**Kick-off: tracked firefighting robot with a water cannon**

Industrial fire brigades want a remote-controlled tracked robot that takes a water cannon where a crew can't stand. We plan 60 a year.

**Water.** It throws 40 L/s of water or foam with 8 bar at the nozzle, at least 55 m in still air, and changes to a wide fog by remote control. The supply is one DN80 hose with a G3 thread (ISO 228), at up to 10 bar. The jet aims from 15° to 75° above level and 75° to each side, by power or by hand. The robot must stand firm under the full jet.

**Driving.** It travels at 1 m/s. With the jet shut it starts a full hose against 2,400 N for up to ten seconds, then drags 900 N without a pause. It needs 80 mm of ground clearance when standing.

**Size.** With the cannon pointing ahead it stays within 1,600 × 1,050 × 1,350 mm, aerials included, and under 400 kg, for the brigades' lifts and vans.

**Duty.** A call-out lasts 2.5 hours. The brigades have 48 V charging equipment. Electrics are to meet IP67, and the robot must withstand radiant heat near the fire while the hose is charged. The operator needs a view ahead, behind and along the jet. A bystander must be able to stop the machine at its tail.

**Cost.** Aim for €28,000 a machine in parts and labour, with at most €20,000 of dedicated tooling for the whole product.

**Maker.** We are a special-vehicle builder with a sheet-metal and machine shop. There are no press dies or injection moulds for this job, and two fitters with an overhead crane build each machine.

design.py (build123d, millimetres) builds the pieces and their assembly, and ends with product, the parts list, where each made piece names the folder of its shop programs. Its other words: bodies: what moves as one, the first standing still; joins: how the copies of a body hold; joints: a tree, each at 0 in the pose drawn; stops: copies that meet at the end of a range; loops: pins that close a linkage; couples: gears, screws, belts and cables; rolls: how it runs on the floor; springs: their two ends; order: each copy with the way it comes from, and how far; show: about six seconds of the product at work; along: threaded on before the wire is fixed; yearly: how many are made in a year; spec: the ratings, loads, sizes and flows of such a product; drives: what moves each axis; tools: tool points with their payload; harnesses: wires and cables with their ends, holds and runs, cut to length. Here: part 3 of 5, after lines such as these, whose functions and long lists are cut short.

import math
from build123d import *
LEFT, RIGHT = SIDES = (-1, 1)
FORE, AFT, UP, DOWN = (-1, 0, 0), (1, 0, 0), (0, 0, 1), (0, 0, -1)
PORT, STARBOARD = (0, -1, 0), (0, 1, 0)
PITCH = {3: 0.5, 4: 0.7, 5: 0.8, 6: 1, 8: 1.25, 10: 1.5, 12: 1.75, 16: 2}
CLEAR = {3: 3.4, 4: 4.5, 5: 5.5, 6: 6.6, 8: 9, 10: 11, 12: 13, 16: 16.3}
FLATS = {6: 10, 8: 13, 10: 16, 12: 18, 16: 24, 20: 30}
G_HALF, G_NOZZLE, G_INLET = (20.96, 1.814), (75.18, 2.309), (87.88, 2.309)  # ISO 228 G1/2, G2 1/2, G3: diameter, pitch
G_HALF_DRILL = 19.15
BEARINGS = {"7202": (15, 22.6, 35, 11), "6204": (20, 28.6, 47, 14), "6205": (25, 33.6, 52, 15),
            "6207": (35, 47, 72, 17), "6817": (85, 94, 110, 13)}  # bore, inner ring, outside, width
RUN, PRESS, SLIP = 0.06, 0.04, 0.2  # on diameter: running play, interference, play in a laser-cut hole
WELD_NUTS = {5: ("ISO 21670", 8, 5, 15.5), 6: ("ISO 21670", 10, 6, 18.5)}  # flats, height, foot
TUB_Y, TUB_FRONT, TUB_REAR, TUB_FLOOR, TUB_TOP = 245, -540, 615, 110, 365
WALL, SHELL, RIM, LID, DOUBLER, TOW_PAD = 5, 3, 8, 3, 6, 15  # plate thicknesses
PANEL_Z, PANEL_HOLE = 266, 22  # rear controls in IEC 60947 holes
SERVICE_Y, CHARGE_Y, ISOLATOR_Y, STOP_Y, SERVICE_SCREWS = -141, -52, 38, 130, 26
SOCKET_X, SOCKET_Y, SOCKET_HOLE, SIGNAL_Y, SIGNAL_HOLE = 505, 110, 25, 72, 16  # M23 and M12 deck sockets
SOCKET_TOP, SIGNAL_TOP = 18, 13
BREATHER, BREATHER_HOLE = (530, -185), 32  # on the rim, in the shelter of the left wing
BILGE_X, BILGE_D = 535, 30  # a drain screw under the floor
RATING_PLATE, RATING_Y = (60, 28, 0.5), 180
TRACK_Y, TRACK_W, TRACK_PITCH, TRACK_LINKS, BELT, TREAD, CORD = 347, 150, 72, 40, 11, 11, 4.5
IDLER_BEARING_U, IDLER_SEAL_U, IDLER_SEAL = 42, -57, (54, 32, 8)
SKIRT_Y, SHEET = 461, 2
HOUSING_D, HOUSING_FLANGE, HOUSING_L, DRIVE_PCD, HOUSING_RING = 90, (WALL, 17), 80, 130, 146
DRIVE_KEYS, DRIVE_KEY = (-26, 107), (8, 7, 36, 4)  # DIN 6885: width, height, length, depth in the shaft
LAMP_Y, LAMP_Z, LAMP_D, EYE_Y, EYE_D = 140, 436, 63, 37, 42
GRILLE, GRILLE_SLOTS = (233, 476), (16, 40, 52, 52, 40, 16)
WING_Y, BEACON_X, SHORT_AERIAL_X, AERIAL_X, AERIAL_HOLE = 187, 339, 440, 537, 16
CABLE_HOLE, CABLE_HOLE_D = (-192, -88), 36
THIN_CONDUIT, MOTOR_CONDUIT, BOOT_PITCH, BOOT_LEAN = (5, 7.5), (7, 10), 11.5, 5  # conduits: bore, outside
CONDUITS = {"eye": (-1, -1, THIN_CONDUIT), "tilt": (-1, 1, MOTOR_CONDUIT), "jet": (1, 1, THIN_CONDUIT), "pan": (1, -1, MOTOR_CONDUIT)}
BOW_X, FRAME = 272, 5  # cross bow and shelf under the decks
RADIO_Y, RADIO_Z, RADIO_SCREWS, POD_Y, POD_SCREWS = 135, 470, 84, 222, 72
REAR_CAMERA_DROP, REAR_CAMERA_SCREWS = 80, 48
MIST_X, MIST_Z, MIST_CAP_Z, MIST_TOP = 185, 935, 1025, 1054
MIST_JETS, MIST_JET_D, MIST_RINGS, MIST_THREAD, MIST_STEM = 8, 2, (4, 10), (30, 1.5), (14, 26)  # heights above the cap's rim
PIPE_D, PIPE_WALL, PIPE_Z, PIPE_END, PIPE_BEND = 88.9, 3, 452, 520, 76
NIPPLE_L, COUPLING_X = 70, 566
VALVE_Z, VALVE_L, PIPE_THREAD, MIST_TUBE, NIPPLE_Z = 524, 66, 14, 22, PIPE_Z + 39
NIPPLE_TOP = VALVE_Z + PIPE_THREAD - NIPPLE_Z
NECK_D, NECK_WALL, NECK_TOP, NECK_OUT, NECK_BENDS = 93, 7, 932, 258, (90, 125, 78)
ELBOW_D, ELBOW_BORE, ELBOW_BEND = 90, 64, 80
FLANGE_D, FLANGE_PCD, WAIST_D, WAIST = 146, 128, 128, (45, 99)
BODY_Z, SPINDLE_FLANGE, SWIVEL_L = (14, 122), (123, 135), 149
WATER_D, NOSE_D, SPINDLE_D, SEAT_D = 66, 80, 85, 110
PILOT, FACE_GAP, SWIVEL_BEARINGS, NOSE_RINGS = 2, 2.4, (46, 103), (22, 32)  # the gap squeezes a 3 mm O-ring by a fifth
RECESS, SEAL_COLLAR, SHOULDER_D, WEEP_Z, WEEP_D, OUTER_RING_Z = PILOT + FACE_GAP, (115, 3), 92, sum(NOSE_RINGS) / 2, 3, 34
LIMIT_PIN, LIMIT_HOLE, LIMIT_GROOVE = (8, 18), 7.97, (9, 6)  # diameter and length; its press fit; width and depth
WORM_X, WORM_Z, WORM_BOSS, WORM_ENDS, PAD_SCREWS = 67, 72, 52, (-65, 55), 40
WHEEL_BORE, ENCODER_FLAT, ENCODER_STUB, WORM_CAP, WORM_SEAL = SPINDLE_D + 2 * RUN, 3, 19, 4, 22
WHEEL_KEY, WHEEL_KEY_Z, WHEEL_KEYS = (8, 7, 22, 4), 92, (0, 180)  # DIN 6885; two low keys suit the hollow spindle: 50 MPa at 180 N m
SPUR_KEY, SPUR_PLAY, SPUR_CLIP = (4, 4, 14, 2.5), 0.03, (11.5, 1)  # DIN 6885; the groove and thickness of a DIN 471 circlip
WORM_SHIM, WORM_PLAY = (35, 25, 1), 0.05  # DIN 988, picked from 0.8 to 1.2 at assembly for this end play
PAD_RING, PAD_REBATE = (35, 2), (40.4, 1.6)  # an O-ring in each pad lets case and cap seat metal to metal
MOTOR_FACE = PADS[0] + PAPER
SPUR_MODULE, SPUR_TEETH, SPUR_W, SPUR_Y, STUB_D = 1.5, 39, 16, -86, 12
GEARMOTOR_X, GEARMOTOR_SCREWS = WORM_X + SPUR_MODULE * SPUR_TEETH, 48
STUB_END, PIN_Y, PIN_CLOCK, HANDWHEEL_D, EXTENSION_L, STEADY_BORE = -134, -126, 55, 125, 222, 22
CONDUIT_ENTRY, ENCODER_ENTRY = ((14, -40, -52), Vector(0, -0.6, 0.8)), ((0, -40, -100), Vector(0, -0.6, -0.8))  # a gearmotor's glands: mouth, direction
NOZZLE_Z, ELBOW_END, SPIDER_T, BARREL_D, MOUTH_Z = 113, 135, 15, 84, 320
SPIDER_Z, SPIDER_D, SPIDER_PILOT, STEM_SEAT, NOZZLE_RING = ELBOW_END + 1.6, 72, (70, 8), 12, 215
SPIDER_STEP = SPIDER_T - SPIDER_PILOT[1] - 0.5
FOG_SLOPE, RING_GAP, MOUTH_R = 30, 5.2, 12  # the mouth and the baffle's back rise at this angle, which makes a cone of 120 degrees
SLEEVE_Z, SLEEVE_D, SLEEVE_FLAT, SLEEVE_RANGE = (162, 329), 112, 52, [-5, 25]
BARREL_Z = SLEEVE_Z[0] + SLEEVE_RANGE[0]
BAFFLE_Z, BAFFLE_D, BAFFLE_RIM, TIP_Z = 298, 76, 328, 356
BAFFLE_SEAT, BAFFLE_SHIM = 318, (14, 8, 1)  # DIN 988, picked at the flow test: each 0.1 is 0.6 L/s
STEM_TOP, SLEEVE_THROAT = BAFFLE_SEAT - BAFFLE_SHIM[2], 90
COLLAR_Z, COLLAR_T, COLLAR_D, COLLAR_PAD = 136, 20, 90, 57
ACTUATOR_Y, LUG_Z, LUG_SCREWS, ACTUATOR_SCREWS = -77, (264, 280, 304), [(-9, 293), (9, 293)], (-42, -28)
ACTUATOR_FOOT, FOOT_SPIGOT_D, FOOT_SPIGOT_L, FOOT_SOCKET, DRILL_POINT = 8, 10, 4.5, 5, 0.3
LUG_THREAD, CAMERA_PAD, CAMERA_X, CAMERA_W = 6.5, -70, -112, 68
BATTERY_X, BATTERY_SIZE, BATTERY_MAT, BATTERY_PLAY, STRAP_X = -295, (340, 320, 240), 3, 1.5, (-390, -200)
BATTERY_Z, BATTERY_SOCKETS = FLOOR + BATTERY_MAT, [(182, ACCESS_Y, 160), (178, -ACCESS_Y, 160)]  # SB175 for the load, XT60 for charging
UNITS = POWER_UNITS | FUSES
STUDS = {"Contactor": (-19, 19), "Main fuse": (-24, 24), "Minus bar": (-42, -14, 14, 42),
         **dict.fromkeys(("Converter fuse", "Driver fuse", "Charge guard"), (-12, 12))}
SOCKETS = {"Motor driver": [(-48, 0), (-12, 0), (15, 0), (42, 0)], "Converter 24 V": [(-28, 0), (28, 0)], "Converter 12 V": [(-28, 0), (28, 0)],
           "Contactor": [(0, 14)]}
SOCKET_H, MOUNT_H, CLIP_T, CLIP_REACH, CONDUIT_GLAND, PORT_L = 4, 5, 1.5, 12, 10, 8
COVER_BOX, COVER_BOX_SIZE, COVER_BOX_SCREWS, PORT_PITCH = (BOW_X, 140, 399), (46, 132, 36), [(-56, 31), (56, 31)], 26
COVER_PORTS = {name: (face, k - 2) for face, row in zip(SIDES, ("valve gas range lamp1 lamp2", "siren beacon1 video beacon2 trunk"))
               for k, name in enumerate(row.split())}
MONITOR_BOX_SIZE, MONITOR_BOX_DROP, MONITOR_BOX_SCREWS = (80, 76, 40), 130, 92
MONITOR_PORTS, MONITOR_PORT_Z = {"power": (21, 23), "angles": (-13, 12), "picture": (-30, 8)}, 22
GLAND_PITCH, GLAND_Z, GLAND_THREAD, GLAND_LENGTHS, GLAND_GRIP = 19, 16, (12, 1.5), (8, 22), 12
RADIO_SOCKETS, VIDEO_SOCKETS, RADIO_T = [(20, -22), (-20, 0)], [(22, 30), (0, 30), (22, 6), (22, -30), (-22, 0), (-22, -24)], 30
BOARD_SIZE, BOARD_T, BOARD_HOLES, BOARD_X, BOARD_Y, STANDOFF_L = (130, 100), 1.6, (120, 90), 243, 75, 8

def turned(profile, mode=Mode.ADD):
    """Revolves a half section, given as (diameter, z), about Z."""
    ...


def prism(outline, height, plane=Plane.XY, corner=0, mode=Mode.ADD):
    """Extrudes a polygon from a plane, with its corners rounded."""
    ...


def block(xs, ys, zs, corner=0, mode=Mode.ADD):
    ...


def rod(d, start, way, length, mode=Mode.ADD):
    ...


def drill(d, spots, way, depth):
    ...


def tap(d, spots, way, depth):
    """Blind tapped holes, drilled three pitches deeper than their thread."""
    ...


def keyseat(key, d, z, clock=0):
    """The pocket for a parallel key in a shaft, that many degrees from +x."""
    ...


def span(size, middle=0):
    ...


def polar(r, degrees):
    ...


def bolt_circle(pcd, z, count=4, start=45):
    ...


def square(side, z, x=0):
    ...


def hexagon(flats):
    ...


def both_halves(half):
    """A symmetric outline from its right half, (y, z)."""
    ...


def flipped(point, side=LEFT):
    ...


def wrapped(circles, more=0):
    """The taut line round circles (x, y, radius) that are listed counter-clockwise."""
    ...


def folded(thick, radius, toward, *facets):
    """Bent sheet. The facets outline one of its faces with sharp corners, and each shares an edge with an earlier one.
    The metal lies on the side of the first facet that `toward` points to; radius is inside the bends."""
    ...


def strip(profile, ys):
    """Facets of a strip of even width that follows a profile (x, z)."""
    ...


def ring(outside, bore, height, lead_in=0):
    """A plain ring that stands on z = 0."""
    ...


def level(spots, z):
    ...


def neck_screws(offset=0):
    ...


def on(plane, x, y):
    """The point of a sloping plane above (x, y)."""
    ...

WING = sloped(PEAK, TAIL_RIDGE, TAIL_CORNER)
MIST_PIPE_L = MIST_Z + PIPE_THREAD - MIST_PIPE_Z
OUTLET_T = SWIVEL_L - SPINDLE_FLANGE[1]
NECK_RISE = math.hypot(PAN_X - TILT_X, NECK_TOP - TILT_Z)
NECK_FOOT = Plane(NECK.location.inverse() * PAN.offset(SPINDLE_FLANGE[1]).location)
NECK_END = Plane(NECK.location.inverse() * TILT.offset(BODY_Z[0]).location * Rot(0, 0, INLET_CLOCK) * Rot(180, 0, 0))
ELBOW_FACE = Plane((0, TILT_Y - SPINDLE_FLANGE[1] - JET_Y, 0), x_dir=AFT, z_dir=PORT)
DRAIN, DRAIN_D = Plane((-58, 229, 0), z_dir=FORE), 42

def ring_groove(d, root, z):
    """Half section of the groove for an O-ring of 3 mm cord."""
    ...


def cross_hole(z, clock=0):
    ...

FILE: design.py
def bent_pipe(d, corners, radii):
    """A round bar along a line of corners, each rounded to its radius."""
    corners, solids = [Vector(c) for c in corners], []
    at = corners[0]
    for corner, after, radius in zip(corners[1:], corners[2:], radii):
        come, go = (corner - at).normalized(), (after - corner).normalized()
        start = corner - come * radius
        solids.append(Solid.make_cylinder(d / 2, (start - at).length, Plane(at, x_dir=go, z_dir=come)))
        solids.append(Solid.revolve(Face(Wire.make_circle(d / 2, Plane(start, x_dir=go, z_dir=come))), 90, Axis(start + go * radius, come.cross(go))))
        at = corner + go * radius
    return solids[0].fuse(*solids[1:], Solid.make_cylinder(d / 2, (corners[-1] - at).length, Plane(at, x_dir=-come, z_dir=go)))


def neck_line(past=0):
    """The corners of the gooseneck's middle line, run on past both flange faces."""
    return [NECK_FOOT.offset(-past).origin, (NECK_RISE, 0, 0), (NECK_RISE, NECK_OUT, 0), (0, NECK_OUT, 0), NECK_END.offset(-past).origin]


def machine_flange(face, thick, clock):
    drill(SEAT_D, [face.origin], face.z_dir, RECESS)
    drill(CLEAR[8], [face.from_local_coords(p) for p in bolt_circle(FLANGE_PCD, 0, start=clock)], face.z_dir, thick)


def make_gooseneck():
    with BuildPart() as part:
        add(bent_pipe(NECK_D, neck_line(), NECK_BENDS))
        rod(FLANGE_D, NECK_FOOT.origin, NECK_FOOT.z_dir, OUTLET_T)
        rod(FLANGE_D, NECK_END.origin, NECK_END.z_dir, BODY_Z[0])
        rod(DRAIN_D, DRAIN.origin, AFT, 60)
        add(bent_pipe(NECK_D - 2 * NECK_WALL, neck_line(1), NECK_BENDS), mode=Mode.SUBTRACT)
        machine_flange(NECK_FOOT, OUTLET_T, 45)
        machine_flange(NECK_END, BODY_Z[0], 0)
        drill(G_HALF[0], [DRAIN.origin], AFT, PIPE_THREAD + 3)
        drill(G_HALF_DRILL, [DRAIN.origin], AFT, 55)
    return part.part


def elbow_line(past=0):
    return [ELBOW_FACE.offset(-past).origin, (0, 0, 0), (0, 0, ELBOW_END + past)]


ELBOW_SPIGOT = [(COLLAR_D + 4, NOZZLE_Z - 12), (COLLAR_D + 4, NOZZLE_Z), (G_NOZZLE[0] - 3.5, NOZZLE_Z), (G_NOZZLE[0] - 3.5, NOZZLE_Z + 4),
                (G_NOZZLE[0], NOZZLE_Z + 4), (G_NOZZLE[0], ELBOW_END - 1), (G_NOZZLE[0] - 2, ELBOW_END)]


def elbow_casting():
    with BuildPart() as part:
        add(bent_pipe(ELBOW_D, [*elbow_line()[:2], (0, 0, NOZZLE_Z - 10)], [ELBOW_BEND]))
        turned([(0, ELBOW_BEND + 2), (ELBOW_D - 2, ELBOW_BEND + 2), *ELBOW_SPIGOT, (0, ELBOW_END)])
    return part.part


def make_outlet_elbow():
    with BuildPart() as part:
        add(elbow_casting())
        rod(FLANGE_D, ELBOW_FACE.origin, ELBOW_FACE.z_dir, OUTLET_T)
        add(bent_pipe(ELBOW_BORE, elbow_line(1), [ELBOW_BEND]), mode=Mode.SUBTRACT)
        machine_flange(ELBOW_FACE, OUTLET_T, 45)
    return part.part


# ---------------------------------------------------------------- nozzle

def mouth(d, lift=0):
    """A point (diameter, z) of the mouth's cone, or of one that stands `lift` off it."""
    slope = math.radians(FOG_SLOPE)
    return d, MOUTH_Z + (d - BARREL_D + 4) / 2 * math.tan(slope) + lift / math.cos(slope)


def make_nozzle_body():
    d, barrel, seat, (pilot, deep) = G_NOZZLE[0], BARREL_D - 0.15, SPIDER_Z + SPIDER_T, SPIDER_PILOT
    with BuildPart() as part:
        turned([(d, NOZZLE_Z + FACE_GAP), (BARREL_D + 1, NOZZLE_Z + FACE_GAP), (BARREL_D + 1, NOZZLE_Z),
                (COLLAR_D - 2, NOZZLE_Z), (COLLAR_D, NOZZLE_Z + 1), (COLLAR_D, BARREL_Z), (barrel, BARREL_Z),
                *ring_groove(barrel, BARREL_D - 5, NOZZLE_RING), (barrel, MOUTH_Z - 2), (barrel - 1.5, MOUTH_Z), mouth(BARREL_D - 4),
                mouth(ELBOW_BORE), (ELBOW_BORE, seat), (pilot, seat), (pilot, seat - deep + 0.5), (pilot + 1, seat - deep), (d, seat - deep)])
        fillet(part.edges().filter_by(GeomType.CIRCLE).sort_by_distance((0, 0, MOUTH_Z))[0], MOUTH_R)
    return part.part


def make_nozzle_gasket():
    """It keeps the spider on its seat; an O-ring at the elbow's shoulder seals the thread."""
    return ring(74, ELBOW_BORE, 2)


def spider_blank():
    with BuildPart() as part:
        with BuildSketch():
            Circle(SPIDER_D / 2)
            Circle(ELBOW_BORE / 2 - 1, mode=Mode.SUBTRACT)
            Circle(11)
            with PolarLocations(20, 3):
                Rectangle(26, 6)
        extrude(amount=SPIDER_T)
    return part.part


def make_spider():
    """Three vanes that hold the stem and straighten the stream. Its pilot and its bore centre the baffle in the mouth."""
    pilot = SPIDER_PILOT[0] - RUN
    with BuildPart() as part:
        add(spider_blank())
        turned([(pilot, SPIDER_STEP), (SPIDER_D + 2, SPIDER_STEP), (SPIDER_D + 2, SPIDER_T), (pilot - 1, SPIDER_T), (pilot, SPIDER_T - 0.5)], Mode.SUBTRACT)
        drill(STEM_SEAT, [(0, 0)], UP, SPIDER_T)
    return part.part


def make_baffle_stem():
    seat, shank = SPIDER_Z + SPIDER_T, STEM_SEAT - 0.03
    with BuildPart() as part:
        turned([(0, SPIDER_Z - 14), (8, SPIDER_Z - 14), (10, SPIDER_Z - 13), (10, SPIDER_Z + 4), (shank, SPIDER_Z + 5), (shank, seat), (16, seat),
                (16, STEM_TOP - 1), (14, STEM_TOP), (0, STEM_TOP)])
        tap(8, [(0, 0, STEM_TOP)], DOWN, 20)
    return part.part


def make_baffle():
    """Its back and the body's rounded mouth narrow evenly to a ring of 1180 mm2. At 8 bar that is 0.85 x 1180 mm2 x 40 m/s = 40 L/s."""
    with BuildPart() as part:
        turned([(16.05, BAFFLE_Z), (24, BAFFLE_Z), (30, BAFFLE_Z + 3), mouth(30, RING_GAP), mouth(BAFFLE_D, RING_GAP), (BAFFLE_D, BAFFLE_RIM), (18, TIP_Z),
                (14, TIP_Z), (14, TIP_Z - 4), (CLEAR[8], TIP_Z - 4), (CLEAR[8], BAFFLE_SEAT), (16.05, BAFFLE_SEAT)])
    return part.part


def make_sleeve():
    """Drawn right back it clears the sheet of water, which fans out as fog; pushed forward it gathers it into a jet,
    through a ring a third wider than the baffle's."""
    rear, front = SLEEVE_Z
    with BuildPart() as part:
        turned([(BARREL_D, rear + 3), (BARREL_D + 2, rear), (SLEEVE_D - 8, rear), (SLEEVE_D, rear + 4), (SLEEVE_D, front - 12), (SLEEVE_D + 6, front - 9),
                (SLEEVE_D + 6, front - 1), (SLEEVE_D + 4, front), (96, front), (SLEEVE_THROAT, front - 6), (SLEEVE_THROAT, front - 30), (BARREL_D, front - 34)])
        block((-30, 30), (-SLEEVE_D, -SLEEVE_FLAT), (LUG_Z[0] - 0.1, LUG_Z[2] + 0.1), mode=Mode.SUBTRACT)
        with PolarLocations(SLEEVE_D / 2 + 5.5, 4, 45), Locations((0, 0, front)):
            Box(10, 60, 24, mode=Mode.SUBTRACT)
        tap(4, [(x, -SLEEVE_FLAT, z) for x, z in LUG_SCREWS], STARBOARD, LUG_THREAD)
    return part.part


def make_sleeve_lug():
    start, ear, end = LUG_Z
    with BuildPart() as part:
        block(span(32), (ACTUATOR_Y, -SLEEVE_FLAT), (start, ear))
        rod(32, (0, ACTUATOR_Y, start), UP, ear - start)
        block(span(32), (-SLEEVE_FLAT - 7, -SLEEVE_FLAT), (ear, end))
        drill(CLEAR[8], [(0, ACTUATOR_Y, start)], UP, ear - start)
        drill(CLEAR[4], [(x, -SLEEVE_FLAT, z) for x, z in LUG_SCREWS], PORT, 7)
    return part.part


COLLAR_MID = COLLAR_Z + COLLAR_T / 2
CLAMP_Y, BRACKET_SCREWS = COLLAR_D / 2 + 19, (-14, 14)


def make_nozzle_collar():
    """A slit clamp ring with pads for the actuator and the camera."""
    zs = (COLLAR_Z, COLLAR_Z + COLLAR_T)
    with BuildPart() as part:
        rod(COLLAR_D + 18, (0, 0, COLLAR_Z), UP, COLLAR_T)
        block((-13, 11), (0, CLAMP_Y + 8), zs, 3)
        block((ACTUATOR_SCREWS[0] - 8, 26), (-COLLAR_PAD, 0), zs, 3)
        block((CAMERA_PAD, 0), span(48), zs, 3)
        fillet([edge for edge in part.edges().filter_by(Axis.Z) if edge.center().X < COLLAR_D / 2 and edge.is_interior], 5.5)
        drill(COLLAR_D + 0.1, [(0, 0, COLLAR_Z)], UP, COLLAR_T)
        block(span(3), (0, CLAMP_Y + 8), zs, mode=Mode.SUBTRACT)
        drill(CLEAR[6], [(0, CLAMP_Y, COLLAR_MID)], AFT, 11)
        drill(6, [(0, CLAMP_Y, COLLAR_MID)], FORE, 13)
        tap(5, [(x, -COLLAR_PAD, COLLAR_MID) for x in ACTUATOR_SCREWS], STARBOARD, 11)
        drill(FOOT_SPIGOT_D, [(0, -COLLAR_PAD, COLLAR_MID)], STARBOARD, FOOT_SOCKET)
        point = Plane((0, FOOT_SOCKET - COLLAR_PAD, COLLAR_MID), z_dir=STARBOARD)
        add(Solid.make_cone(FOOT_SPIGOT_D / 2, 0, DRILL_POINT * FOOT_SPIGOT_D, point), mode=Mode.SUBTRACT)
        tap(5, [(CAMERA_PAD, y, COLLAR_MID) for y in BRACKET_SCREWS], AFT, 12)
    return part.part


def make_camera_bracket():
    inside, side = CAMERA_PAD - SHEET, CAMERA_W / 2
    profile = [(CAMERA_X - 12, -side), (inside, -side), (inside, side), (CAMERA_X - 12, side)]
    with BuildPart() as part:
        folded(SHEET, 2, PORT, *[[(x, z, y) for x, y, z in facet] for facet in strip(profile, span(40, COLLAR_MID + 4))])
        drill(CLEAR[5], [(inside, y, COLLAR_MID) for y in BRACKET_SCREWS], AFT, SHEET)
        drill(CLEAR[6], [(CAMERA_X, -CAMERA_W, COLLAR_MID + 8)], STARBOARD, 2 * CAMERA_W)
    return part.part


# ---------------------------------------------------------------- bought units, outside only

def make_gearmotor():
    """Frame 60, with its face at z = 0 and its body below."""
    with BuildPart() as part:
        block(span(60), span(60), (-62, 0), 5)
        turned([(0, -176), (26, -176), (28, -172), (46, -172), (54, -166), (54, -62), (0, -62)])
        extrude(Pos(0, 0, -62) * Face(wrapped([(0, 0, 29), (19, 0, 20)])), 92, dir=DOWN)
        block((20, 39), span(52), (-62, 0), 4)
        for mouth_at, way in (CONDUIT_ENTRY, ENCODER_ENTRY):
            rod(12, mouth_at, -way, 28)
            prism(hexagon(13), 7, Plane(mouth_at, x_dir=AFT, z_dir=-way))
        rod(24.9, (0, 0, 0), UP, 3)
        drill(15.1, [(0, 0, 3)], DOWN, 33.2)
        drill(5, square(GEARMOTOR_SCREWS, 0), DOWN, 12)
    return part.part


MOTOR_SEAT = MOTOR_FACE - SPUR_Y
MOTOR_END = MOTOR_SEAT + SPUR_W - 0.5


def make_gearmotor_shaft():
    """12 h7, with a key and a tapped end."""
    d = STUB_D - 0.02
    with BuildPart() as part:
        turned([(0, -30), (15, -30), (15, MOTOR_SEAT), (d, MOTOR_SEAT), (d, MOTOR_END - 0.3), (d - 0.6, MOTOR_END), (0, MOTOR_END)])
        keyseat(SPUR_KEY, STUB_D, MOTOR_SEAT + SPUR_W / 2)
        drill(5, [(0, 0, MOTOR_END)], DOWN, 12.5)
    return part.part

def make_encoder():
    with BuildPart() as part:
        block(span(WORM_BOSS - 1), span(WORM_BOSS - 1), (0, 4), 5)
        turned([(0, 4), (46, 4), (46, 40), (42, 42), (0, 42)])
        drill(14.1, [(0, 0, 0)], UP, 18)
        drill(20.1, [(0, 0, 17.9)], UP, 6.2)
        drill(CLEAR[5], square(PAD_SCREWS, 0), UP, 4)
    return part.part


def make_encoder_hub():
    with BuildPart() as part:
        turned([(8, 2), (14, 2), (14, 18), (20, 18), (20, 24), (0, 24), (0, 15), (8, 15)])
        block((ENCODER_FLAT + 0.04, 5), span(6), (2, 15))
    return part.part


def make_handwheel():
    """Two spokes and a folded handle. Its cross screw is at the origin."""
    rim = HANDWHEEL_D / 2 - 8
    with BuildPart() as part:
        with BuildSketch(Plane.XZ):
            with Locations((rim + 1.5, 38)):
                RectangleRounded(13, 18, 5)
        revolve(axis=Axis.Z)
        turned([(0, -9), (24, -9), (24, 8), (34, 26), (0, 26)])
        prism(both_halves([(14, 18), (rim, 32), (rim, 43), (14, 36)]), 24, Plane.YZ.offset(-12))
        rod(18, (0, -22, 45), STARBOARD, 72)
        rod(10, (0, 0, 0), AFT, 13)
        drill(STUB_D, [(0, 0, -9)], UP, 19)
        cross_hole(0)
    return part.part


def make_actuator():
    """A linear actuator with its motor alongside and a hand knob behind."""
    y = ACTUATOR_Y
    with BuildPart() as part:
        block(span(40), (y - 18, -COLLAR_PAD - 1), (108, 200), 7)
        block((ACTUATOR_SCREWS[0] - 7, 14), (-COLLAR_PAD - ACTUATOR_FOOT, -COLLAR_PAD), span(COLLAR_T, COLLAR_MID))
        rod(FOOT_SPIGOT_D - RUN, (0, -COLLAR_PAD, COLLAR_MID), STARBOARD, FOOT_SPIGOT_L)
        chamfer(part.edges().sort_by(Axis.Y)[-1], 0.5)
        drill(2, [(x, y - 18, 108) for x in (-8, 0, 8)], UP, 84)  # flutes of the extruded tube
        for zs in ((80, 93.5), (94.5, 108)):  # the gear housing's two halves, and their seam
            block((-22, 60), span(40, y), zs, 14)
        block((-21, 59), span(38, y), (80, 108), 13)
        rod(36, (39, y, 108), UP, 88)
        rod(34, (39, y, 196), UP, 8)  # the motor's end shield, with its bearing boss and two screw heads
        rod(12, (39, y, 204), UP, 3)
        for x in span(24, 39):
            rod(5, (x, y, 204), UP, 2)
        rod(20, (0, y, 80), DOWN, 22)
        rod(10, (0, y, 58), DOWN, 20)
        block(span(44), (y - 20, -COLLAR_PAD - 1), (192, 200), 7)  # end cap
        block((-40, -20), span(18, y), (84, 104), 2)  # end switch box
        prism(hexagon(12), CONDUIT_GLAND, Plane((40, y, 80), z_dir=DOWN))
        drill(20.1, [(0, y, 200)], DOWN, 80 - SLEEVE_RANGE[0])
        drill(CLEAR[5], [(x, -COLLAR_PAD, COLLAR_MID) for x in ACTUATOR_SCREWS], PORT, ACTUATOR_FOOT)
    return part.part


def make_actuator_rod():
    with BuildPart() as part:
        turned([(0, 120), (20, 120), (20, 232), (26, 232), (26, LUG_Z[0]), (0, LUG_Z[0])])
        drill(8, [(0, 0, LUG_Z[0])], DOWN, 18)
    return part.part


def make_actuator_knob():
    with BuildPart() as part:
        turned([(0, 0), (38, 0), (44, 4), (44, 14), (22, 20), (20, 46), (10, 46), (10, 38), (0, 38)])
        drill(12, bolt_circle(50, 0, 7), UP, 20)
    return part.part


def lens(z, d):
    """A camera's window: a ring of infrared lamps round the lens."""
    drill(d, [(0, 0, z)], DOWN, 3)
    rod(d * 0.45, (0, 0, z - 3), UP, 2.5)
    for spot in bolt_circle(d * 0.74, z - 3, 12):
        rod(d * 0.12, spot, UP, 1.5)


def make_nozzle_camera():
    half = CAMERA_W / 2
    with BuildPart() as part:
        prism(both_halves([(half - 13, -half), (half, 13 - half), (half, half - 13), (half - 13, half)]), 96, Plane.XY.offset(-46), 4)
        chamfer(part.edges().group_by(Axis.Z)[0] + part.edges().group_by(Axis.Z)[-1], 2)
        turned([(0, 50), (58, 50), (58, 54), (56, 55), (0, 55)])  # bezel
        lens(55, 46)
        prism(hexagon(12), CONDUIT_GLAND, Plane((-20, 0, -46), z_dir=DOWN))
        drill(6, [(0, -half, 0), (0, half - 12, 0)], STARBOARD, 12)
    return part.part


def make_rear_camera():
    with BuildPart() as part:
        block(span(70), span(62), (0, 8), 6)
        rod(EYE_D, (0, 0, 0), DOWN, 30)
        lens(8, 48)
        drill(CLEAR[4], square(REAR_CAMERA_SCREWS, 0), UP, 8)
    return part.part


def panel_body(d, depth, head):
    """A threaded barrel behind a panel at z = 0, and the half section of what shows in front."""
    turned([(0, -depth), (d - 2, -depth), (d, 1 - depth), (d, 0), *head])


def make_lamp():
    with BuildPart() as part:
        panel_body(LAMP_D, 45, [(LAMP_D + 7, 0), (LAMP_D + 7, 1), (LAMP_D + 5, 2), (0, 2)])
        with Locations((0, 0, -1), *bolt_circle(42, -1, 6, 0)):
            Cone(3, 10, 6, mode=Mode.SUBTRACT)
    return part.part


def make_nose_camera():
    with BuildPart() as part:
        panel_body(EYE_D, 45, [(EYE_D + 5, 0), (EYE_D + 5, 1), (EYE_D + 3, 2), (0, 2)])
        lens(2, 38)
    return part.part


def make_range_sensor():
    with BuildPart() as part:
        panel_body(EYE_D, 45, [(EYE_D + 4, 0), (EYE_D + 4, 2), (40, 2), (40, -2), (37, -2), (35, 1), (0, 1)])
    return part.part


def make_beacon():
    with BuildPart() as part:
        panel_body(PANEL_HOLE, 16, [(44, 0), (44, 3), (36, 3), (36, 16), (0, 16)])
        with Locations((0, 0, 16)):
            Sphere(18, arc_size1=0, align=(Align.CENTER, Align.CENTER, Align.MIN))
    return part.part


def make_aerial(length, coils):
    """A whip on a ball foot, set upright on the sloping wing; the long ones have loading coils."""
    coil = [(d, foot + z) for foot in coils for d, z in ((4, 0), (10, 3), (10, 45), (4, 48))] or [(3, 70)]
    with BuildPart() as part:
        turned([(0, 4), (20, 4), (20, 28), (16, 30), (14, 52), (5, 58), *coil, (3, length - 14), (5, length - 13), (5, length), (0, length)])
        add(part.part.rotate(Axis.Y, WING.z_dir.get_angle(Vector(UP))), mode=Mode.REPLACE)
        panel_body(AERIAL_HOLE, 14, [(34, 0), (34, 3), (28, 5), (25, 10), (0, 10)])
    return part.part


def make_stop_button():
    with BuildPart() as part:
        panel_body(PANEL_HOLE, 36, [(29, 0), (29, 6), (20, 7), (20, 14), (30, 14), (30, 21), (24, 25), (0, 26)])
    return part.part


def make_isolator():
    with BuildPart() as part:
        panel_body(PANEL_HOLE, 44, [(34, 0), (34, 6), (28, 10), (0, 10)])
        block(span(26), span(7), (10, 22), 2)
    return part.part


def make_charge_socket():
    """With its screw cap and the cap's strap."""
    with BuildPart() as part:
        panel_body(PANEL_HOLE, 24, [(30, 0), (30, 8), (0, 8)])
        block(span(40), span(40), (0, 3), 3)
        prism(hexagon(36), 14, Plane.XY.offset(8), 4)
        block((0, 62), span(5), (22, 24), 2)
    return part.part


def make_service_socket():
    with BuildPart() as part:
        panel_body(PANEL_HOLE, 20, [(24, 0), (24, 12), (22, 14), (0, 14)])
        block(span(35), span(35), (0, 3), 4)
        drill(CLEAR[3], square(SERVICE_SCREWS, 0), UP, 3)
    return part.part


def make_deck_socket():
    with BuildPart() as part:
        panel_body(SOCKET_HOLE, 16, [(34, 0), (34, 4), (23, 4), (23, SOCKET_TOP), (0, SOCKET_TOP)])
    return part.part


def make_signal_socket():
    with BuildPart() as part:
        panel_body(SIGNAL_HOLE, 14, [(20, 0), (20, 4), (12, 4), (12, SIGNAL_TOP), (0, SIGNAL_TOP)])
    return part.part


def make_breather():
    """Its membrane passes 16 L/min at 7 kPa, so the tub's 85 L, quenched by 40 K in five minutes, fall by 1 kPa. Its valve lets out the gas of a cell."""
    with BuildPart() as part:
        panel_body(BREATHER_HOLE, 16, [(40, 0), (40, 5), (34, 5), (34, 12), (42, 12), (42, 18), (38, 20), (0, 20)])
        drill(24, [(0, 0, 4)], DOWN, 20)
        for way in (Vector(polar(1, 60 * k)) for k in range(3)):
            drill(5, [way * -20 + (0, 0, 8.5)], way, 40)
    return part.part


def make_rating_plate():
    length, width, thick = RATING_PLATE
    with BuildPart() as part:
        block(span(length), span(width), (0, thick), 2)
    return part.part


def cover_port(name):
    """Its mouth and direction."""
    face, k = COVER_PORTS[name]
    return (face * (COVER_BOX_SIZE[0] / 2 + PORT_L), k * PORT_PITCH, 0), Vector(face, 0, 0)


def make_cover_box():
    """A potted distribution box, with a flange that is screwed to the bow."""
    depth, width, height = COVER_BOX_SIZE
    with BuildPart() as part:
        block(span(depth), span(width), span(height), 4)
        block((-4, 0), span(width), (0, COVER_BOX_SCREWS[0][1] + 8))
        for name in COVER_PORTS:
            mouth_at, way = cover_port(name)
            rod(16 if name == "trunk" else 12, mouth_at, -way, PORT_L)
        drill(CLEAR[4], [(0, y, z) for y, z in COVER_BOX_SCREWS], FORE, 4)
    return part.part


GLAND_SEATS = {name: Plane(((k - 1.5) * GLAND_PITCH, MONITOR_BOX_SIZE[1] / 2, GLAND_Z), x_dir=UP, z_dir=STARBOARD) for k, name in enumerate(CONDUITS)}


def monitor_port(name):
    return MONITOR_BOX_SIZE[0] / 2 + PORT_L, MONITOR_PORTS[name][0], MONITOR_PORT_Z


def make_monitor_box():
    """The four conduits end in its glands; the monitor parts from the vehicle at its three sockets."""
    length, width, height = MONITOR_BOX_SIZE
    with BuildPart() as part:
        block(span(length), span(width), (0, height), 2)
        block(span(MONITOR_BOX_SCREWS + 12), span(14), (0, 4), 3)
        for name, (_, d) in MONITOR_PORTS.items():
            rod(d, monitor_port(name), FORE, PORT_L)
        drill(GLAND_THREAD[0], [seat.origin for seat in GLAND_SEATS.values()], PORT, GLAND_LENGTHS[0] + 1)
        drill(CLEAR[4], [(x, 0) for x in span(MONITOR_BOX_SCREWS)], UP, 4)
    return part.part


def make_conduit_gland(bore, conduit):
    """Its nut clamps the conduit on a ferrule that covers the cut end; an insert seals round each wire."""
    thread, top = GLAND_LENGTHS
    with BuildPart() as part:
        panel_body(GLAND_THREAD[0], thread, [(13, 0), (13, top - 0.5), (12, top), (0, top)])
        for z, height in ((0, 4), (9, 10)):
            prism(hexagon(15), height, Plane.XY.offset(z))
        drill(bore, [(0, 0, top)], DOWN, top + thread)
        drill(conduit, [(0, 0, top)], DOWN, GLAND_GRIP)
    return part.part


def make_tow_eye():
    """DIN 580 M12."""
    with BuildPart() as part:
        panel_body(12, 20, [(30, 0), (30, 4), (18, 10), (0, 10)])
        with Locations(Location((0, 0, 27), (0, 90, 0))):
            Torus(21, 6)
    return part.part


def make_battery():
    length, width, height = BATTERY_SIZE
    with BuildPart() as part:
        block(span(length), span(width), (0, height))
        fillet(part.edges(), 5)
        for (x, y, z), wide in zip(BATTERY_SOCKETS, (60, 22)):
            block((length / 2, x), span(wide, y), span(wide / 2, z))
    return part.part


def make_unit(name):
    """A potted unit on a foot with two screw holes."""
    length, width, height, _ = UNITS[name]
    with BuildPart() as part:
        block(span(length + 24), span(min(width, 40)), (0, 4), 4)
        block(span(length), span(width), (0, height), 5)
        drill(CLEAR[4], [(s * (length / 2 + 6), 0) for s in SIDES], UP, 4)
        for x in STUDS.get(name, ()):
            rod(6, (x, 0, height), UP, 12)
        for x, y in SOCKETS.get(name, ()):
            block(span(12, x), span(24, y), (height, height + SOCKET_H), 2)
    return part.part


def make_radio(sockets):
    with BuildPart() as part:
        block(span(RADIO_SCREWS + 14), span(40), (0, 4), 4)
        block(span(RADIO_SCREWS - 14), span(84), (0, RADIO_T), 5)
        for spot in level(sockets, RADIO_T):
            rod(11, spot, UP, SOCKET_H)
        drill(CLEAR[4], [(x, 0) for x in span(RADIO_SCREWS)], UP, 4)
    return part.part


def make_pod():
    """The siren or the gas sensor: a drum on a foot, behind a side grille."""
    reach = BOW_X - GRILLE[0]
    with BuildPart() as part:
        block(span(30), span(POD_SCREWS + 14), (0, 4), 4)
        block(span(30), span(30), (4, reach))
        rod(54, (-24, 0, reach), AFT, 48)
        drill(44, [(-24, 0, reach), (21, 0, reach)], AFT, 3)
        drill(CLEAR[4], [(0, y) for y in span(POD_SCREWS)], UP, 4)
    return part.part


def make_tie_mount():
    """A saddle that is spot-welded on before the coat; the tie passes under its bridge."""
    with BuildPart() as part:
        prism(both_halves([(4, MOUNT_H - 1.5), (4, 0), (12, 0), (12, 1.5), (5.5, 1.5), (5.5, MOUNT_H)]), 8, Plane.XZ.offset(-4))
    return part.part


CLIP_BORE = MOTOR_CONDUIT[1]
CLIP_EYE = Vector(CLIP_REACH, 0, CLIP_BORE / 2 + CLIP_T)


def make_conduit_clip():
    with BuildPart() as part:
        block((-5, CLIP_REACH), span(10), (0, CLIP_T))
        rod(CLIP_BORE + 2 * CLIP_T, CLIP_EYE - (0, 5, 0), STARBOARD, 10)
        drill(CLIP_BORE, [CLIP_EYE - (0, 5, 0)], STARBOARD, 10)
        drill(CLEAR[4], [(0, 0)], UP, CLIP_T)
    return part.part


def make_grease_nipple():
    with BuildPart() as part:
        panel_body(6, 5, [(6, 3), (4, 4), (4, 5.5), (6.5, 7), (6.5, 8.5), (4, 10.5), (0, 10.5)])
        prism(hexagon(7), 3)
    return part.part


def grommet(hole, bore, flange, top, height):
    """For 2 mm sheet that lies from z = 0 up."""
    turned([(bore, -2), (hole + 1, -2), (hole + 3, 0), (hole, 0), (hole, SHEET), (flange, SHEET), (flange - 3, SHEET + 2.5), (top, SHEET + height),
            (bore, SHEET + height)])


def make_mast_grommet():
    with BuildPart() as part:
        grommet(30, MIST_TUBE - 0.6, 50, 30, 3)
    return part.part


BOOT_WAY = Vector(UP).rotate(Axis.X, -BOOT_LEAN)
BOOT_BORES = {name: Vector(i * BOOT_PITCH / 2, j * BOOT_PITCH / 2 / BOOT_WAY.Z, 5) for name, (i, j, _) in CONDUITS.items()}


def make_deck_grommet():
    """Each bore grips one conduit, and stands nearly upright, so that the conduit can swing to either side."""
    with BuildPart() as part:
        grommet(CABLE_HOLE_D + 0.3, 0, 44, 35, 8)
        for name, (*_, (_, d)) in CONDUITS.items():
            drill(d, [BOOT_BORES[name] - BOOT_WAY * 15], BOOT_WAY, 30)
    return part.part


def make_drain_plug():
    with BuildPart() as part:
        panel_body(G_HALF[0], PIPE_THREAD, [(34, 0), (34, 6), (25, 7), (24, 14), (0, 14)])
        drill(3, [(-7, 0, 14), (7, 0, 14)], DOWN, 4)
    return part.part


# ---------------------------------------------------------------- standard parts

def make_screw(standard, d, length):
    with BuildPart() as part:
        turned([(0, -length), (d - 1, -length), (d, 0.5 - length), (d, 0), (0, 0)])
        if standard == "ISO4017":
            prism(hexagon(FLATS[d]), {8: 5.3, 10: 6.4}[d])
        elif standard == "ISO4762":
            rod({3: 5.5, 4: 7, 5: 8.5, 6: 10, 8: 13, 10: 16}[d], (0, 0, 0), UP, d)
            prism(hexagon(0.8 * d), d, Plane.XY.offset(0.45 * d), mode=Mode.SUBTRACT)
        elif standard == "ISO7380":
            head = {4: 7.6, 5: 9.5, 6: 10.5, 8: 14, 10: 17.5}[d]
            turned([(0, 0), (head, 0), (head, 0.08 * d), (0.9 * head, 0.22 * d), (0.75 * d, 0.55 * d), (0, 0.55 * d)])
            prism(hexagon(0.6 * d), d, Plane.XY.offset(0.15 * d), mode=Mode.SUBTRACT)
        else:
            prism(hexagon(d / 2), d, Plane.XY.offset(-d / 2), mode=Mode.SUBTRACT)
    return part.part


def make_nut(d, flats, height, collar=0):
    with BuildPart() as part:
        prism(hexagon(flats), height)
        if collar:
            turned([(0, height), (0.94 * flats, height), (0.8 * flats, height + collar), (0, height + collar)])
        drill(d, [(0, 0)], UP, height + collar)
    return part.part


def make_thumb_screw():
    with BuildPart() as part:
        turned([(0, -25), (3, -25), (4, -24.5), (4, 0), (16, 0), (16, 3.5), (0, 3.5)])
    return part.part


def make_weld_nut(d):
    _, flats, height, foot = WELD_NUTS[d]
    with BuildPart() as part:
        add(make_nut(d, flats, height))
        add(ring(foot, d, 1))
    return part.part


def ball_row(d, width, play=0):
    low, high = span(width / 3 + play, width / 2)
    return [(d, 0), (d, low), (d + 3, low), (d + 3, high), (d, high), (d, width)]


def make_inner_ring(size):
    bore, race, _, width = BEARINGS[size]
    with BuildPart() as part:
        turned([(bore, 0), *ball_row(race, width), (bore, width)])
    return part.part


def make_outer_ring(size):
    _, race, outside, width = BEARINGS[size]
    with BuildPart() as part:
        turned([(outside, 0), *ball_row(race + 0.6, width, 0.1), (outside, width)])
    return part.part


def make_key(key):
    """Along z, with its underside at x = 0."""
    width, height, length, _ = key
    with BuildPart() as part:
        with BuildSketch(Plane.YZ):
            SlotOverall(length - 0.2, width, rotation=90)
        extrude(amount=height)
    return part.part


def make_circlip(outside, groove, thick):
    with BuildPart() as part:
        add(ring(outside, groove, thick))
        block((-outside, 0), span(groove / 8), (0, thick), mode=Mode.SUBTRACT)
    return part.part


def make_o_ring(bore, cord=3):
    with BuildPart() as part:
        Torus((bore + cord) / 2, cord / 2)
    return part.part


# ---------------------------------------------------------------- parts list

YELLOW, BLACK, DARK_PLASTIC, ZINC, BRIGHT = "#f7a81b paint", "#1b1b1d paint", "#18181a plastic", "zinc steel", "stainless steel"
ANODISED = "#1d1d20 anodised"
STAINLESS, STEEL, DC01, C45 = "stainless steel 304", "structural steel S355", "steel DC01", "steel C45"
ALUMINIUM, SOFT_ALUMINIUM, CAST, BRONZE, EPDM = "aluminium 6061-T6", "aluminium 5052-H32", "aluminium A356", "phosphor bronze", "rubber EPDM"

MADE = [
    (STAINLESS, BLACK, "Tub side, Tub shell, Tub rim, Tub rib, Floor bar, Jack lug, Wall doubler, Tow pad, Drain boss, Battery stop, Lid, Hatch"),
    (STAINLESS, BRIGHT, "Battery strap, Feed pipe, Inlet nipple, Monitor bridge, Box hanger, Pipe stay, Mist nipple, Mist pipe, Handwheel shaft, Spider, "
                        "Baffle stem"),
    (STEEL, BLACK, "Rail, Arm plate, Bogie arm plate, Bogie beam, Arm hub, Bogie hub, Wheel boss, Idler axle, Idler slide, Hub washer, "
                   "Mast shelf, Cover bow, Worm cap"),
    (C45, "blackened steel", "Wheel axle, Idler spacer, Spur gear"),
    (C45, BLACK, "Sprocket, Sprocket hub"),
    ("stainless steel 420", BRIGHT, "Post, Slide stud, Bogie pin, Stop sleeve, Drive shaft, Worm"),
    (STEEL, ZINC, "Spring seat"),
    ("stainless steel 303", BRIGHT, "Eye sleeve"),
    ("spring steel", BLACK, "Bogie spring, Spring, Rear spring"),
    (DC01, BLACK, "Left skirt, Right skirt, Left vent panel, Right vent panel, Cover gusset, Nose plate, Tail plate, Left wing, Right wing, "
                  "Mast side, Mast front"),
    ("mild steel S235", BLACK, "Mast base, Camera wedge"),
    (DC01, YELLOW, "Left cover side, Right cover side, Hood, Mid deck, Aft deck, Mast cheek, Mast tie, Mast back"),
    (ALUMINIUM, ANODISED, "Wheel disc, Wheel cap, Idler, Idler cap, Drive housing, Mist body, Mist cap, Seal ring, Nozzle body, Baffle, Sleeve, "
                          "Sleeve lug, Nozzle collar"),
    (ALUMINIUM, YELLOW, "Monitor base, Spindle, Gear case, Gear lid"),
    (ALUMINIUM, "aluminium", "Skirt standoff, Power tray"),
    (SOFT_ALUMINIUM, "aluminium", "Control tray, Fuse bridge, Lid spacer"),
    (SOFT_ALUMINIUM, BLACK, "Camera bracket"),
    (SOFT_ALUMINIUM, YELLOW, "Shaft steady"),
    (CAST, YELLOW, "Swivel housing, Pan housing, Gooseneck, Outlet elbow"),
    (BRONZE, "bronze", "Arm bush, Bogie bush, Worm wheel"),
    ("PA6", DARK_PLASTIC, "Steady bush"),
    (EPDM, "black rubber", "Battery mat, Nozzle gasket"),
    ("card", "#8a6a2c plastic", "Pad gasket, Motor gasket, Case gasket"),  # oil- and waterproof gasket paper
    ("foam", "black rubber", "Lid gasket, Hatch gasket, Strap pad"),  # closed-cell EPDM
    ("FR4", "green plastic", "Main board, Monitor board"),
]
pieces = {name: {"folder": name.lower().replace(" ", "_"), "material": material, "finish": finish}
          for material, finish, names in MADE for name in names.split(", ")}


def threads(size, spots, way, length, male=False):
    d, pitch = size if isinstance(size, tuple) else (size, PITCH[size])
    return [{"male": male, "d": d, "pitch": pitch, "from": Vector(spot), "to": Vector(spot) + Vector(way) * length} for spot in spots]


def on_axis(size, z0, z1, male=False):
    return threads(size, [(0, 0, z0)], UP, z1 - z0, male)


def buy(name, what, finish, material, grams, tapped=()):
    pieces[name] = {"bought": what, "finish": finish, "material": material, "grams": grams, "threads": list(tapped)}


for name, planned in {
    "Skirt standoff": on_axis(8, -18, -2.5, True),
    "Mist nipple": on_axis(G_HALF, NIPPLE_TOP - PIPE_THREAD - 2, NIPPLE_TOP, True),
    "Mist pipe": on_axis(G_HALF, 0, PIPE_THREAD + 2, True) + on_axis(G_HALF, MIST_PIPE_L - PIPE_THREAD - 2, MIST_PIPE_L, True),
    "Mist body": on_axis(G_HALF, 0, PIPE_THREAD + 4) + on_axis(MIST_THREAD, *[MIST_CAP_Z - MIST_Z + z for z in MIST_STEM], True),
    "Mist cap": on_axis(MIST_THREAD, MIST_STEM[0], MIST_STEM[1] - 4),
    "Outlet elbow": on_axis(G_NOZZLE, NOZZLE_Z + 4, ELBOW_END, True),
    "Nozzle body": on_axis(G_NOZZLE, NOZZLE_Z + FACE_GAP, ELBOW_END + 3),
}.items():
    pieces[name]["threads"] = planned

buy("Track", f"rubber track {TRACK_W} x {TRACK_PITCH} x {TRACK_LINKS} links, 66 over the guide lugs, aramid cord", "#303032 rubber", "rubber", 360 * TRACK_LINKS)
DAMPER, GEARBOX = "coil-over damper 175 x 22", "right-angle planetary gearbox, frame 110, 35:1, 260 N m, hollow output 30"
TRACK_MOTOR = "brushless motor 48 V 880 W 3000 rpm, 2.8 N m and 8.4 at peak, with Hall sensors and 10 N m spring brake"
buy("Damper body", DAMPER, ANODISED, "aluminium", 220)
buy("Damper rod", DAMPER, "chrome", "steel", 170)
buy("Gearbox case", GEARBOX, "grey paint", "aluminium", 6200, threads(8, bolt_circle(DRIVE_PCD, 0), DOWN, 18) + threads(8, neck_screws(), AFT, 18))
buy("Gearbox output", GEARBOX, "steel", "steel", 1600)
buy("Gearbox input", GEARBOX, "steel", "steel", 500)
buy("Track motor", TRACK_MOTOR, BLACK, "aluminium", 5000)
buy("Track rotor", TRACK_MOTOR, "steel", "steel", 1600)
for axis_name, rating in (("Pan", "120 W, 30:1, 100 rpm"), ("Tilt", "60 W, 45:1, 67 rpm")):
    what = f"geared DC motor 24 V {rating}, IP67, with terminal box and two glands"
    buy(f"{axis_name} motor", what, BLACK, "aluminium", 1500, threads(5, square(GEARMOTOR_SCREWS, 0), DOWN, 12))
    buy(f"{axis_name} motor shaft", what, "steel", "steel", 75, on_axis(5, MOTOR_END - 12.5, MOTOR_END))
ENCODER, ACTUATOR = "multi-turn absolute encoder 24 V, RS-485, blind hollow shaft 8 with flat, IP67", "linear actuator 24 V 20 W, 800 N, 6 mm/s, stroke 30, with end switches and a spigoted foot, IP67"
buy("Encoder", ENCODER, BLACK, "aluminium", 170)
buy("Encoder hub", ENCODER, "steel", "steel", 20)
buy("Actuator", ACTUATOR, "aluminium", "aluminium", 720)
buy("Actuator rod", ACTUATOR, "chrome", "stainless steel", 130, on_axis(8, LUG_Z[0] - 18, LUG_Z[0]))
buy("Actuator knob", "star knob 44, bore 10", DARK_PLASTIC, "PA6", 25)
buy("Handwheel", "two-spoke handwheel 125, steel hub 12 tapped M4 across, folding handle", DARK_PLASTIC, "bakelite", 230,
    threads(4, [(-12, 0, 0)], AFT, 25))
buy("Thumb screw", "knurled screw DIN 653 M4x25 with locking patch", "blackened steel", "stainless steel", 7, on_axis(4, -25, 0, True))
buy("Pipe elbow", "butt-weld elbow 88.9 x 3, short radius", BRIGHT, STAINLESS, 770)
buy("Hose coupling", "fire hose coupling DN80, G3 female, with washer", ANODISED, "aluminium", 480,
    on_axis(G_INLET, 0, PIPE_END + NIPPLE_L - COUPLING_X))
buy("Mist valve", "solenoid valve G1/2 12 V 8 W, 16 bar, IP67", "brass", "brass", 420,
    on_axis(G_HALF, 0, PIPE_THREAD) + on_axis(G_HALF, VALVE_L - PIPE_THREAD, VALVE_L))
buy("Drain plug", "drain plug G1/2 with sealing ring", YELLOW, "aluminium", 40, on_axis(G_HALF, -PIPE_THREAD, 0, True))
buy("Tow eye", "eye bolt DIN 580 M12", BRIGHT, "stainless steel", 180, on_axis(12, -20, 0, True))
buy("Battery", "LiFePO4 battery 48 V 72 Ah with BMS protection and thermistors", "#27457a paint", "steel", 35000)
for name, what, finish, grams in (
        ("Motor driver", "brushless motor driver 48 V 50 A, CAN, with brake output", "aluminium", 750),
        ("Converter 24 V", "DC-DC converter 48 V to 24 V 360 W, fused input", "aluminium", 550),
        ("Converter 12 V", "DC-DC converter 48 V to 12 V 120 W, fused input", "aluminium", 350),
        ("Contactor", "DC contactor 48 V 100 A, coil 12 V, with precharge", DARK_PLASTIC, 300),
        ("Main fuse", "covered MIDI fuse holder with 70 A 58 V fuse", DARK_PLASTIC, 70),
        ("Driver fuse", "covered stud fuse holder with 30 A 58 V slow fuse", DARK_PLASTIC, 40),
        ("Charge guard", "ideal diode module 80 V with 15 A fuse", DARK_PLASTIC, 45),
        ("Converter fuse", "covered stud fuse holder with 10 A 58 V fuse", DARK_PLASTIC, 40),
        ("Minus bar", "covered bus bar with four M6 studs, 100 A", DARK_PLASTIC, 140)):
    buy(name, what, finish, "aluminium" if finish == "aluminium" else "PA6", grams)
buy("Radio", "command radio 12 V 3 W, CAN, IP67", "aluminium", "aluminium", 260)
buy("Video transmitter", "four-channel video transmitter 12 V 8 W, IP67", "aluminium", "aluminium", 300)
buy("Siren", "siren 12 V 6 W, IP67", DARK_PLASTIC, "ABS", 180)
buy("Gas sensor", "gas, temperature and humidity sensor 12 V 1 W, RS-485, IP67", DARK_PLASTIC, "aluminium", 220)
buy("Nozzle camera", "infrared camera 12 V 3 W, IP68", BLACK, "aluminium", 450,
    threads(6, [(0, -CAMERA_W / 2, 0), (0, CAMERA_W / 2 - 12, 0)], STARBOARD, 12))
buy("Rear camera", "flange camera 12 V 2 W, picture 60 degrees high, IP68", BLACK, "aluminium", 160)
buy("Service socket", "flange socket 4-pole with cap and leads, IP67", DARK_PLASTIC, "PA6", 35)
buy("Tie mount", "weld-on saddle 24 x 8 for a coated steel cable tie", BLACK, STAINLESS, 2.9)
buy("Conduit clip", "stainless P-clip 10 with silicone lining", BRIGHT, "stainless steel", 3)
buy("Grease nipple", "grease nipple DIN 71412 A M6", BRIGHT, "stainless steel", 2.5, on_axis(6, -5, 0, True))
buy("Deck grommet", f"slit four-hole cable boot {CABLE_HOLE_D}", "black rubber", EPDM, 13)
buy("Cover box", "potted distribution box with nine M12 sockets and a trunk gland, IP68", DARK_PLASTIC, "PA6", 330)
buy("Monitor box", "die-cast junction box with terminals, M23, M12 and M8 sockets and four M12 entries, IP68", "grey paint", "aluminium", 340,
    threads(GLAND_THREAD, [seat.origin for seat in GLAND_SEATS.values()], PORT, GLAND_LENGTHS[0] + 1))
for bore, _ in (THIN_CONDUIT, MOTOR_CONDUIT):
    buy(f"Conduit gland {bore}", f"gland M12x1.5 for flexible metal conduit {bore}, with ferrule and sealing insert, IP68", "nickel", "brass", 22,
        on_axis(GLAND_THREAD, -GLAND_LENGTHS[0], 0, True))
buy("Rating plate", "self-adhesive rating plate {} x {}".format(*RATING_PLATE), "aluminium", "aluminium", 2.3)
buy("Mast grommet", "grommet 30 x 22", "black rubber", EPDM, 7)

# By thread: flats, height
PANEL_NUTS = {LAMP_D: (70, 8), EYE_D: (50, 5), BREATHER_HOLE: (38, 5), SOCKET_HOLE: (30, 5), PANEL_HOLE: (27, 5), AERIAL_HOLE: (20, 5)}
PANEL_FITTINGS, PANEL_DEPTHS = {}, {"Service socket": 20}
for name, what, finish, grams, d, depth in (
        ("Lamp", "LED work lamp 12 V 12 W, IP68", "aluminium", 260, LAMP_D, 45),
        ("Nose camera", "panel camera 12 V 2 W, IP68", "dark grey paint", 120, EYE_D, 45),
        ("Range sensor", "ultrasonic range sensor 12 V 1 W, RS-485, IP68", "white plastic", 90, EYE_D, 45),
        ("Beacon", "red LED beacon 12 V 2 W, IP67", "#d4202a plastic", 45, PANEL_HOLE, 16),
        ("Short aerial", "whip antenna 245, IP67", "dark grey paint", 70, AERIAL_HOLE, 14),
        ("Right aerial", "whip antenna 585, IP67", "dark grey paint", 100, AERIAL_HOLE, 14),
        ("Left aerial", "whip antenna 665, IP67", "dark grey paint", 110, AERIAL_HOLE, 14),
        ("Stop button", "emergency stop switch, one breaking contact, with leads, IP67", "#d4202a plastic", 50, PANEL_HOLE, 36),
        ("Isolator", "battery isolator switch 48 V 100 A, IP67", DARK_PLASTIC, 130, PANEL_HOLE, 44),
        ("Charge socket", "charging socket 2-pole 60 V 20 A with cap and leads, IP67", "nickel", 90, PANEL_HOLE, 24),
        ("Breather", "membrane breather M32x1.5 with 10 kPa relief valve, IP68", BRIGHT, 60, BREATHER_HOLE, 16),
        ("Signal socket", "screened M12 panel socket 5-pole with leads, IP67", "nickel", 20, SIGNAL_HOLE, 14),
        ("Deck socket", "M23 panel socket 12-pole with leads, IP67", "nickel", 60, SOCKET_HOLE, 16)):
    buy(name, what, finish, "PC" if "plastic" in finish else "aluminium", grams, on_axis((d, 1.5), -depth, 0, True))
    PANEL_FITTINGS[name], PANEL_DEPTHS[name] = d, depth
for d, (flats, height) in PANEL_NUTS.items():
    buy(f"Panel nut M{d}", f"panel nut M{d}x1.5", "nickel", "brass", round(0.007 * height * (flats ** 2 - 0.9 * d * d)), on_axis((d, 1.5), 0, height))

# The running gear's bearings have C3 clearance, as their press fits take up the normal one
for size, kind, suffix, grams in (("6204", "ball", "2RS C3", 106), ("6205", "ball", "2RS C3", 128), ("6207", "ball", "2RS C3", 290),
                                  ("6817", "ball", "2RS", 270), ("7202", "angular contact ball", "2RS", 32)):
    buy(f"Inner ring {size}", f"{kind} bearing {size}-{suffix}", "steel", "bearing steel 100Cr6", round(0.35 * grams))
    buy(f"Outer ring {size}", f"{kind} bearing {size}-{suffix}", "steel", "bearing steel 100Cr6", round(0.65 * grams))
for name, (width, height, length, _) in (("Drive key", DRIVE_KEY), ("Wheel key", WHEEL_KEY), ("Spur key", SPUR_KEY)):
    buy(name, f"parallel key DIN 6885 A {width}x{height}x{length}", "steel", C45, round(width * height * length * 0.0075))
buy("Washer M12", "heavy washer DIN 7349 M12", ZINC, "steel", 27)
buy("Shaft seal", "double-lip shaft seal 35x62x7", "black rubber", "rubber NBR", 22)
buy("Idler seal", "double-lip shaft seal {1}x{0}x{2}".format(*IDLER_SEAL), "black rubber", "rubber NBR", 17)
buy("Worm shim", "shim ring DIN 988 {1}x{0}x{2}".format(*WORM_SHIM), "steel", "spring steel", 3.7)
buy("Baffle shim", "shim ring DIN 988 {1}x{0}x{2}".format(*BAFFLE_SHIM), BRIGHT, "stainless steel", 0.8)
buy("Worm seal", "shaft seal 12x22x5", "black rubber", "rubber NBR", 3)
BONDED_SEALS = {6: (11, 6.7, 1), 8: (14, 8.7, 1), 16: (24, 16.7, 1.5)}  # outside, bore, thickness
WIDE_WASHERS = {5: (15, 5.3, 1.2), 8: (24, 8.4, 2)}
for name, what, sizes in (("Bonded seal", "bonded seal washer", BONDED_SEALS), ("Wide washer", "washer DIN 9021", WIDE_WASHERS)):
    for d, (outside, bore, thick) in sizes.items():
        buy(f"{name} M{d}", f"{what} {bore}x{outside}x{thick}", BRIGHT, "stainless steel", round(0.006 * thick * (outside ** 2 - bore ** 2), 1))
buy("Circlip", "circlip DIN 471 85x3", "blackened steel", "spring steel", 36)
buy("Gear circlip", "circlip DIN 471 12x1", "blackened steel", "spring steel", 0.5)
buy("Bore circlip", "circlip DIN 472 72x2.5", "blackened steel", "spring steel", 18)
pieces["Circlip"]["flexible"] = pieces["Gear circlip"]["flexible"] = pieces["Bore circlip"]["flexible"] = True
pieces.update({name: {"bought": what} for name, what in {
    "Lock nut M4": "ISO10511 M4", "Lock nut M8": "ISO7040 M8", "Lock nut M10": "ISO7040 M10",
    "Lock nut M12": "ISO7040 M12", "Nut M16": "ISO4032 M16", "Thin nut M10": "ISO4035 M10", "Thin nut M20": "ISO4035 M20x1.5",
    "Cross pin": "ISO2338 4x20", "Board standoff": f"STANDOFF M3x{STANDOFF_L}", "Flange O-ring": "ORING 104x3",
    "Swivel O-ring": "ORING 75x3", "Nozzle O-ring": "ORING 79x3", "Weather O-ring": f"ORING {SHOULDER_D - 5}x3",
    "Drive O-ring": f"ORING {HOUSING_RING}x3", "Liner O-ring": f"ORING {SEAT_D - 5}x3",
    "Pad O-ring": "ORING {}x{}".format(*PAD_RING), "Limit pin": "ISO2338 {}x{}".format(*LIMIT_PIN)}.items()})
pieces["Lock nut M10"]["finish"] = BRIGHT
for d, (standard, _, height, _) in WELD_NUTS.items():
    buy(f"Weld nut M{d}", f"hexagon weld nut {standard} M{d}", BLACK, "steel", 0.4 * d, on_axis(d, 0, height))
SCREW_NAMES = {"ISO4017": "Hex bolt", "ISO4762": "Cap screw", "ISO7380": "Button screw", "ISO4026": "Plug screw"}
HEX, SOCKET, BUTTON, PLUG = SCREW_NAMES


# ---------------------------------------------------------------- where each copy goes, and in which order
# Threads without a lock nut get anaerobic locker, which also seals those in the mist line and through the tub's skin.

places, bodies, order = {}, {"frame": []}, []
joins, joints, loops, stops, springs, couples, drives, harnesses = ([] for _ in range(8))
HERE, ties = Location(), {}


def facing(place, way=UP):
    """A direction of a placed piece, in the product's frame."""
    return Vector([round(c, 6) for c in (place * Pos(way)).position - place.position])


def copy_of(piece, place, body="frame"):
    places.setdefault(piece, []).append(place)
    bodies.setdefault(body, []).append(f"{piece}-{len(places[piece])}")
    return bodies[body][-1]


def put(steps, piece, place, body="frame", way=UP, travel=60, **moves):
    """Places one copy, which comes from `way` in its own coordinates, or along a path."""
    steps.append({"put": [copy_of(piece, place, body)], **(moves or {"from": facing(place, way), "travel": travel})})
    return steps[-1]["put"][0]


def put_all(steps, piece, spots, body="frame", way=UP, travel=60, **moves):
    steps.append({"put": [copy_of(piece, spot, body) for spot in spots], **(moves or {"from": facing(spots[0], way), "travel": travel})})
    return steps[-1]["put"]


def put_unit(steps, place, parts, way=UP, travel=60):
    """The parts of one bought unit, each with its body."""
    steps.append({"put": [copy_of(piece, place, body) for piece, body in parts], "from": facing(place, way), "travel": travel})
    return steps[-1]["put"]


def put_group(steps, name, own_steps, way=UP, travel=200, **moves):
    steps += [{"group": name, "steps": own_steps}, {"put": ["@" + name], **(moves or {"from": way, "travel": travel})}]


def screw(steps, standard, d, length, spots, body="frame", finish=BRIGHT, **moves):
    name = f"{SCREW_NAMES[standard]} M{d}x{length}"
    pieces[name] = {"bought": f"{standard} M{d}x{length}", "finish": finish}
    return put_all(steps, name, spots, body, travel=length + 2, **moves)

def screw_singly(steps, standard, d, length, spots, body="frame", finish=BRIGHT):
    for spot in spots:
        screw(steps, standard, d, length, [spot], body, finish)


def sealed_screws(d, length, spots, **moves):
    put_all(order, f"Bonded seal M{d}", spots, **moves)
    screw(order, SOCKET, d, length, [spot * Pos(0, 0, BONDED_SEALS[d][2]) for spot in spots], **moves)


def at(place, spots, turn=HERE):
    return [place * Pos(Vector(spot)) * turn for spot in spots]


def join(kind, first, *others):
    joins.extend([first, other, kind] for other in others)


def hinge(name, on_body, place, **more):
    joints.append({"name": name, "type": "hinge", "on": on_body, "moves": name, "at": place.position, "axis": facing(place), **more})


def bearing(steps, size, place, shaft, housing, way=UP, travel=60):
    """shaft, housing: the bodies of the two rings."""
    return put_unit(steps, place, [(f"Inner ring {size}", shaft), (f"Outer ring {size}", housing)], way, travel)


def panel_fit(steps, piece, place, thick, **nut_moves):
    name = put(steps, piece, place)
    put(steps, f"Panel nut M{PANEL_FITTINGS[piece]}", place * Pos(0, 0, -thick) * OVER, travel=46, **nut_moves)
    return name


def weld_nuts(steps, sheet, d, heads, depth):
    """Nuts on the back of a sheet, at that depth under the heads of their screws."""
    join("weld", sheet, *[put(steps, f"Weld nut M{d}", head * Pos(0, 0, -depth) * OVER, travel=12) for head in heads])


def outward(side, spot, u=0):
    """On a track's cross axis through spot, with z pointing away from the tub."""
    return Plane((spot[0], side * (TRACK_Y + u), spot[1]), x_dir=AFT, z_dir=(0, side, 0)).location


def upright(side, y, thick, spot=(0, 0)):
    """For a plate that is drawn as (x, z) and fills y to y + thick on that side."""
    return Pos(spot[0], max(side * y, side * (y + thick)), spot[1]) * Rot(90, 0, 0)


def lying(plane, x, y, lift=SHEET):
    """On top of a sloping sheet of the right half, or of its mirror image."""
    side = LEFT if y < 0 else RIGHT
    uphill = Vector(UP) - plane.z_dir * plane.z_dir.Z
    return Plane(*[flipped(v, side) for v in (on(plane, x, abs(y)) + plane.z_dir * lift, uphill, plane.z_dir)]).location


def rear_panel(y, z=PANEL_Z):
    return Plane((TUB_REAR, y, z), x_dir=DOWN, z_dir=AFT).location


OVER = Rot(180, 0, 0)
BILGE = Pos(BILGE_X, 0, TUB_FLOOR - DOUBLER) * OVER
SIDE_NAME = {LEFT: "left", RIGHT: "right"}
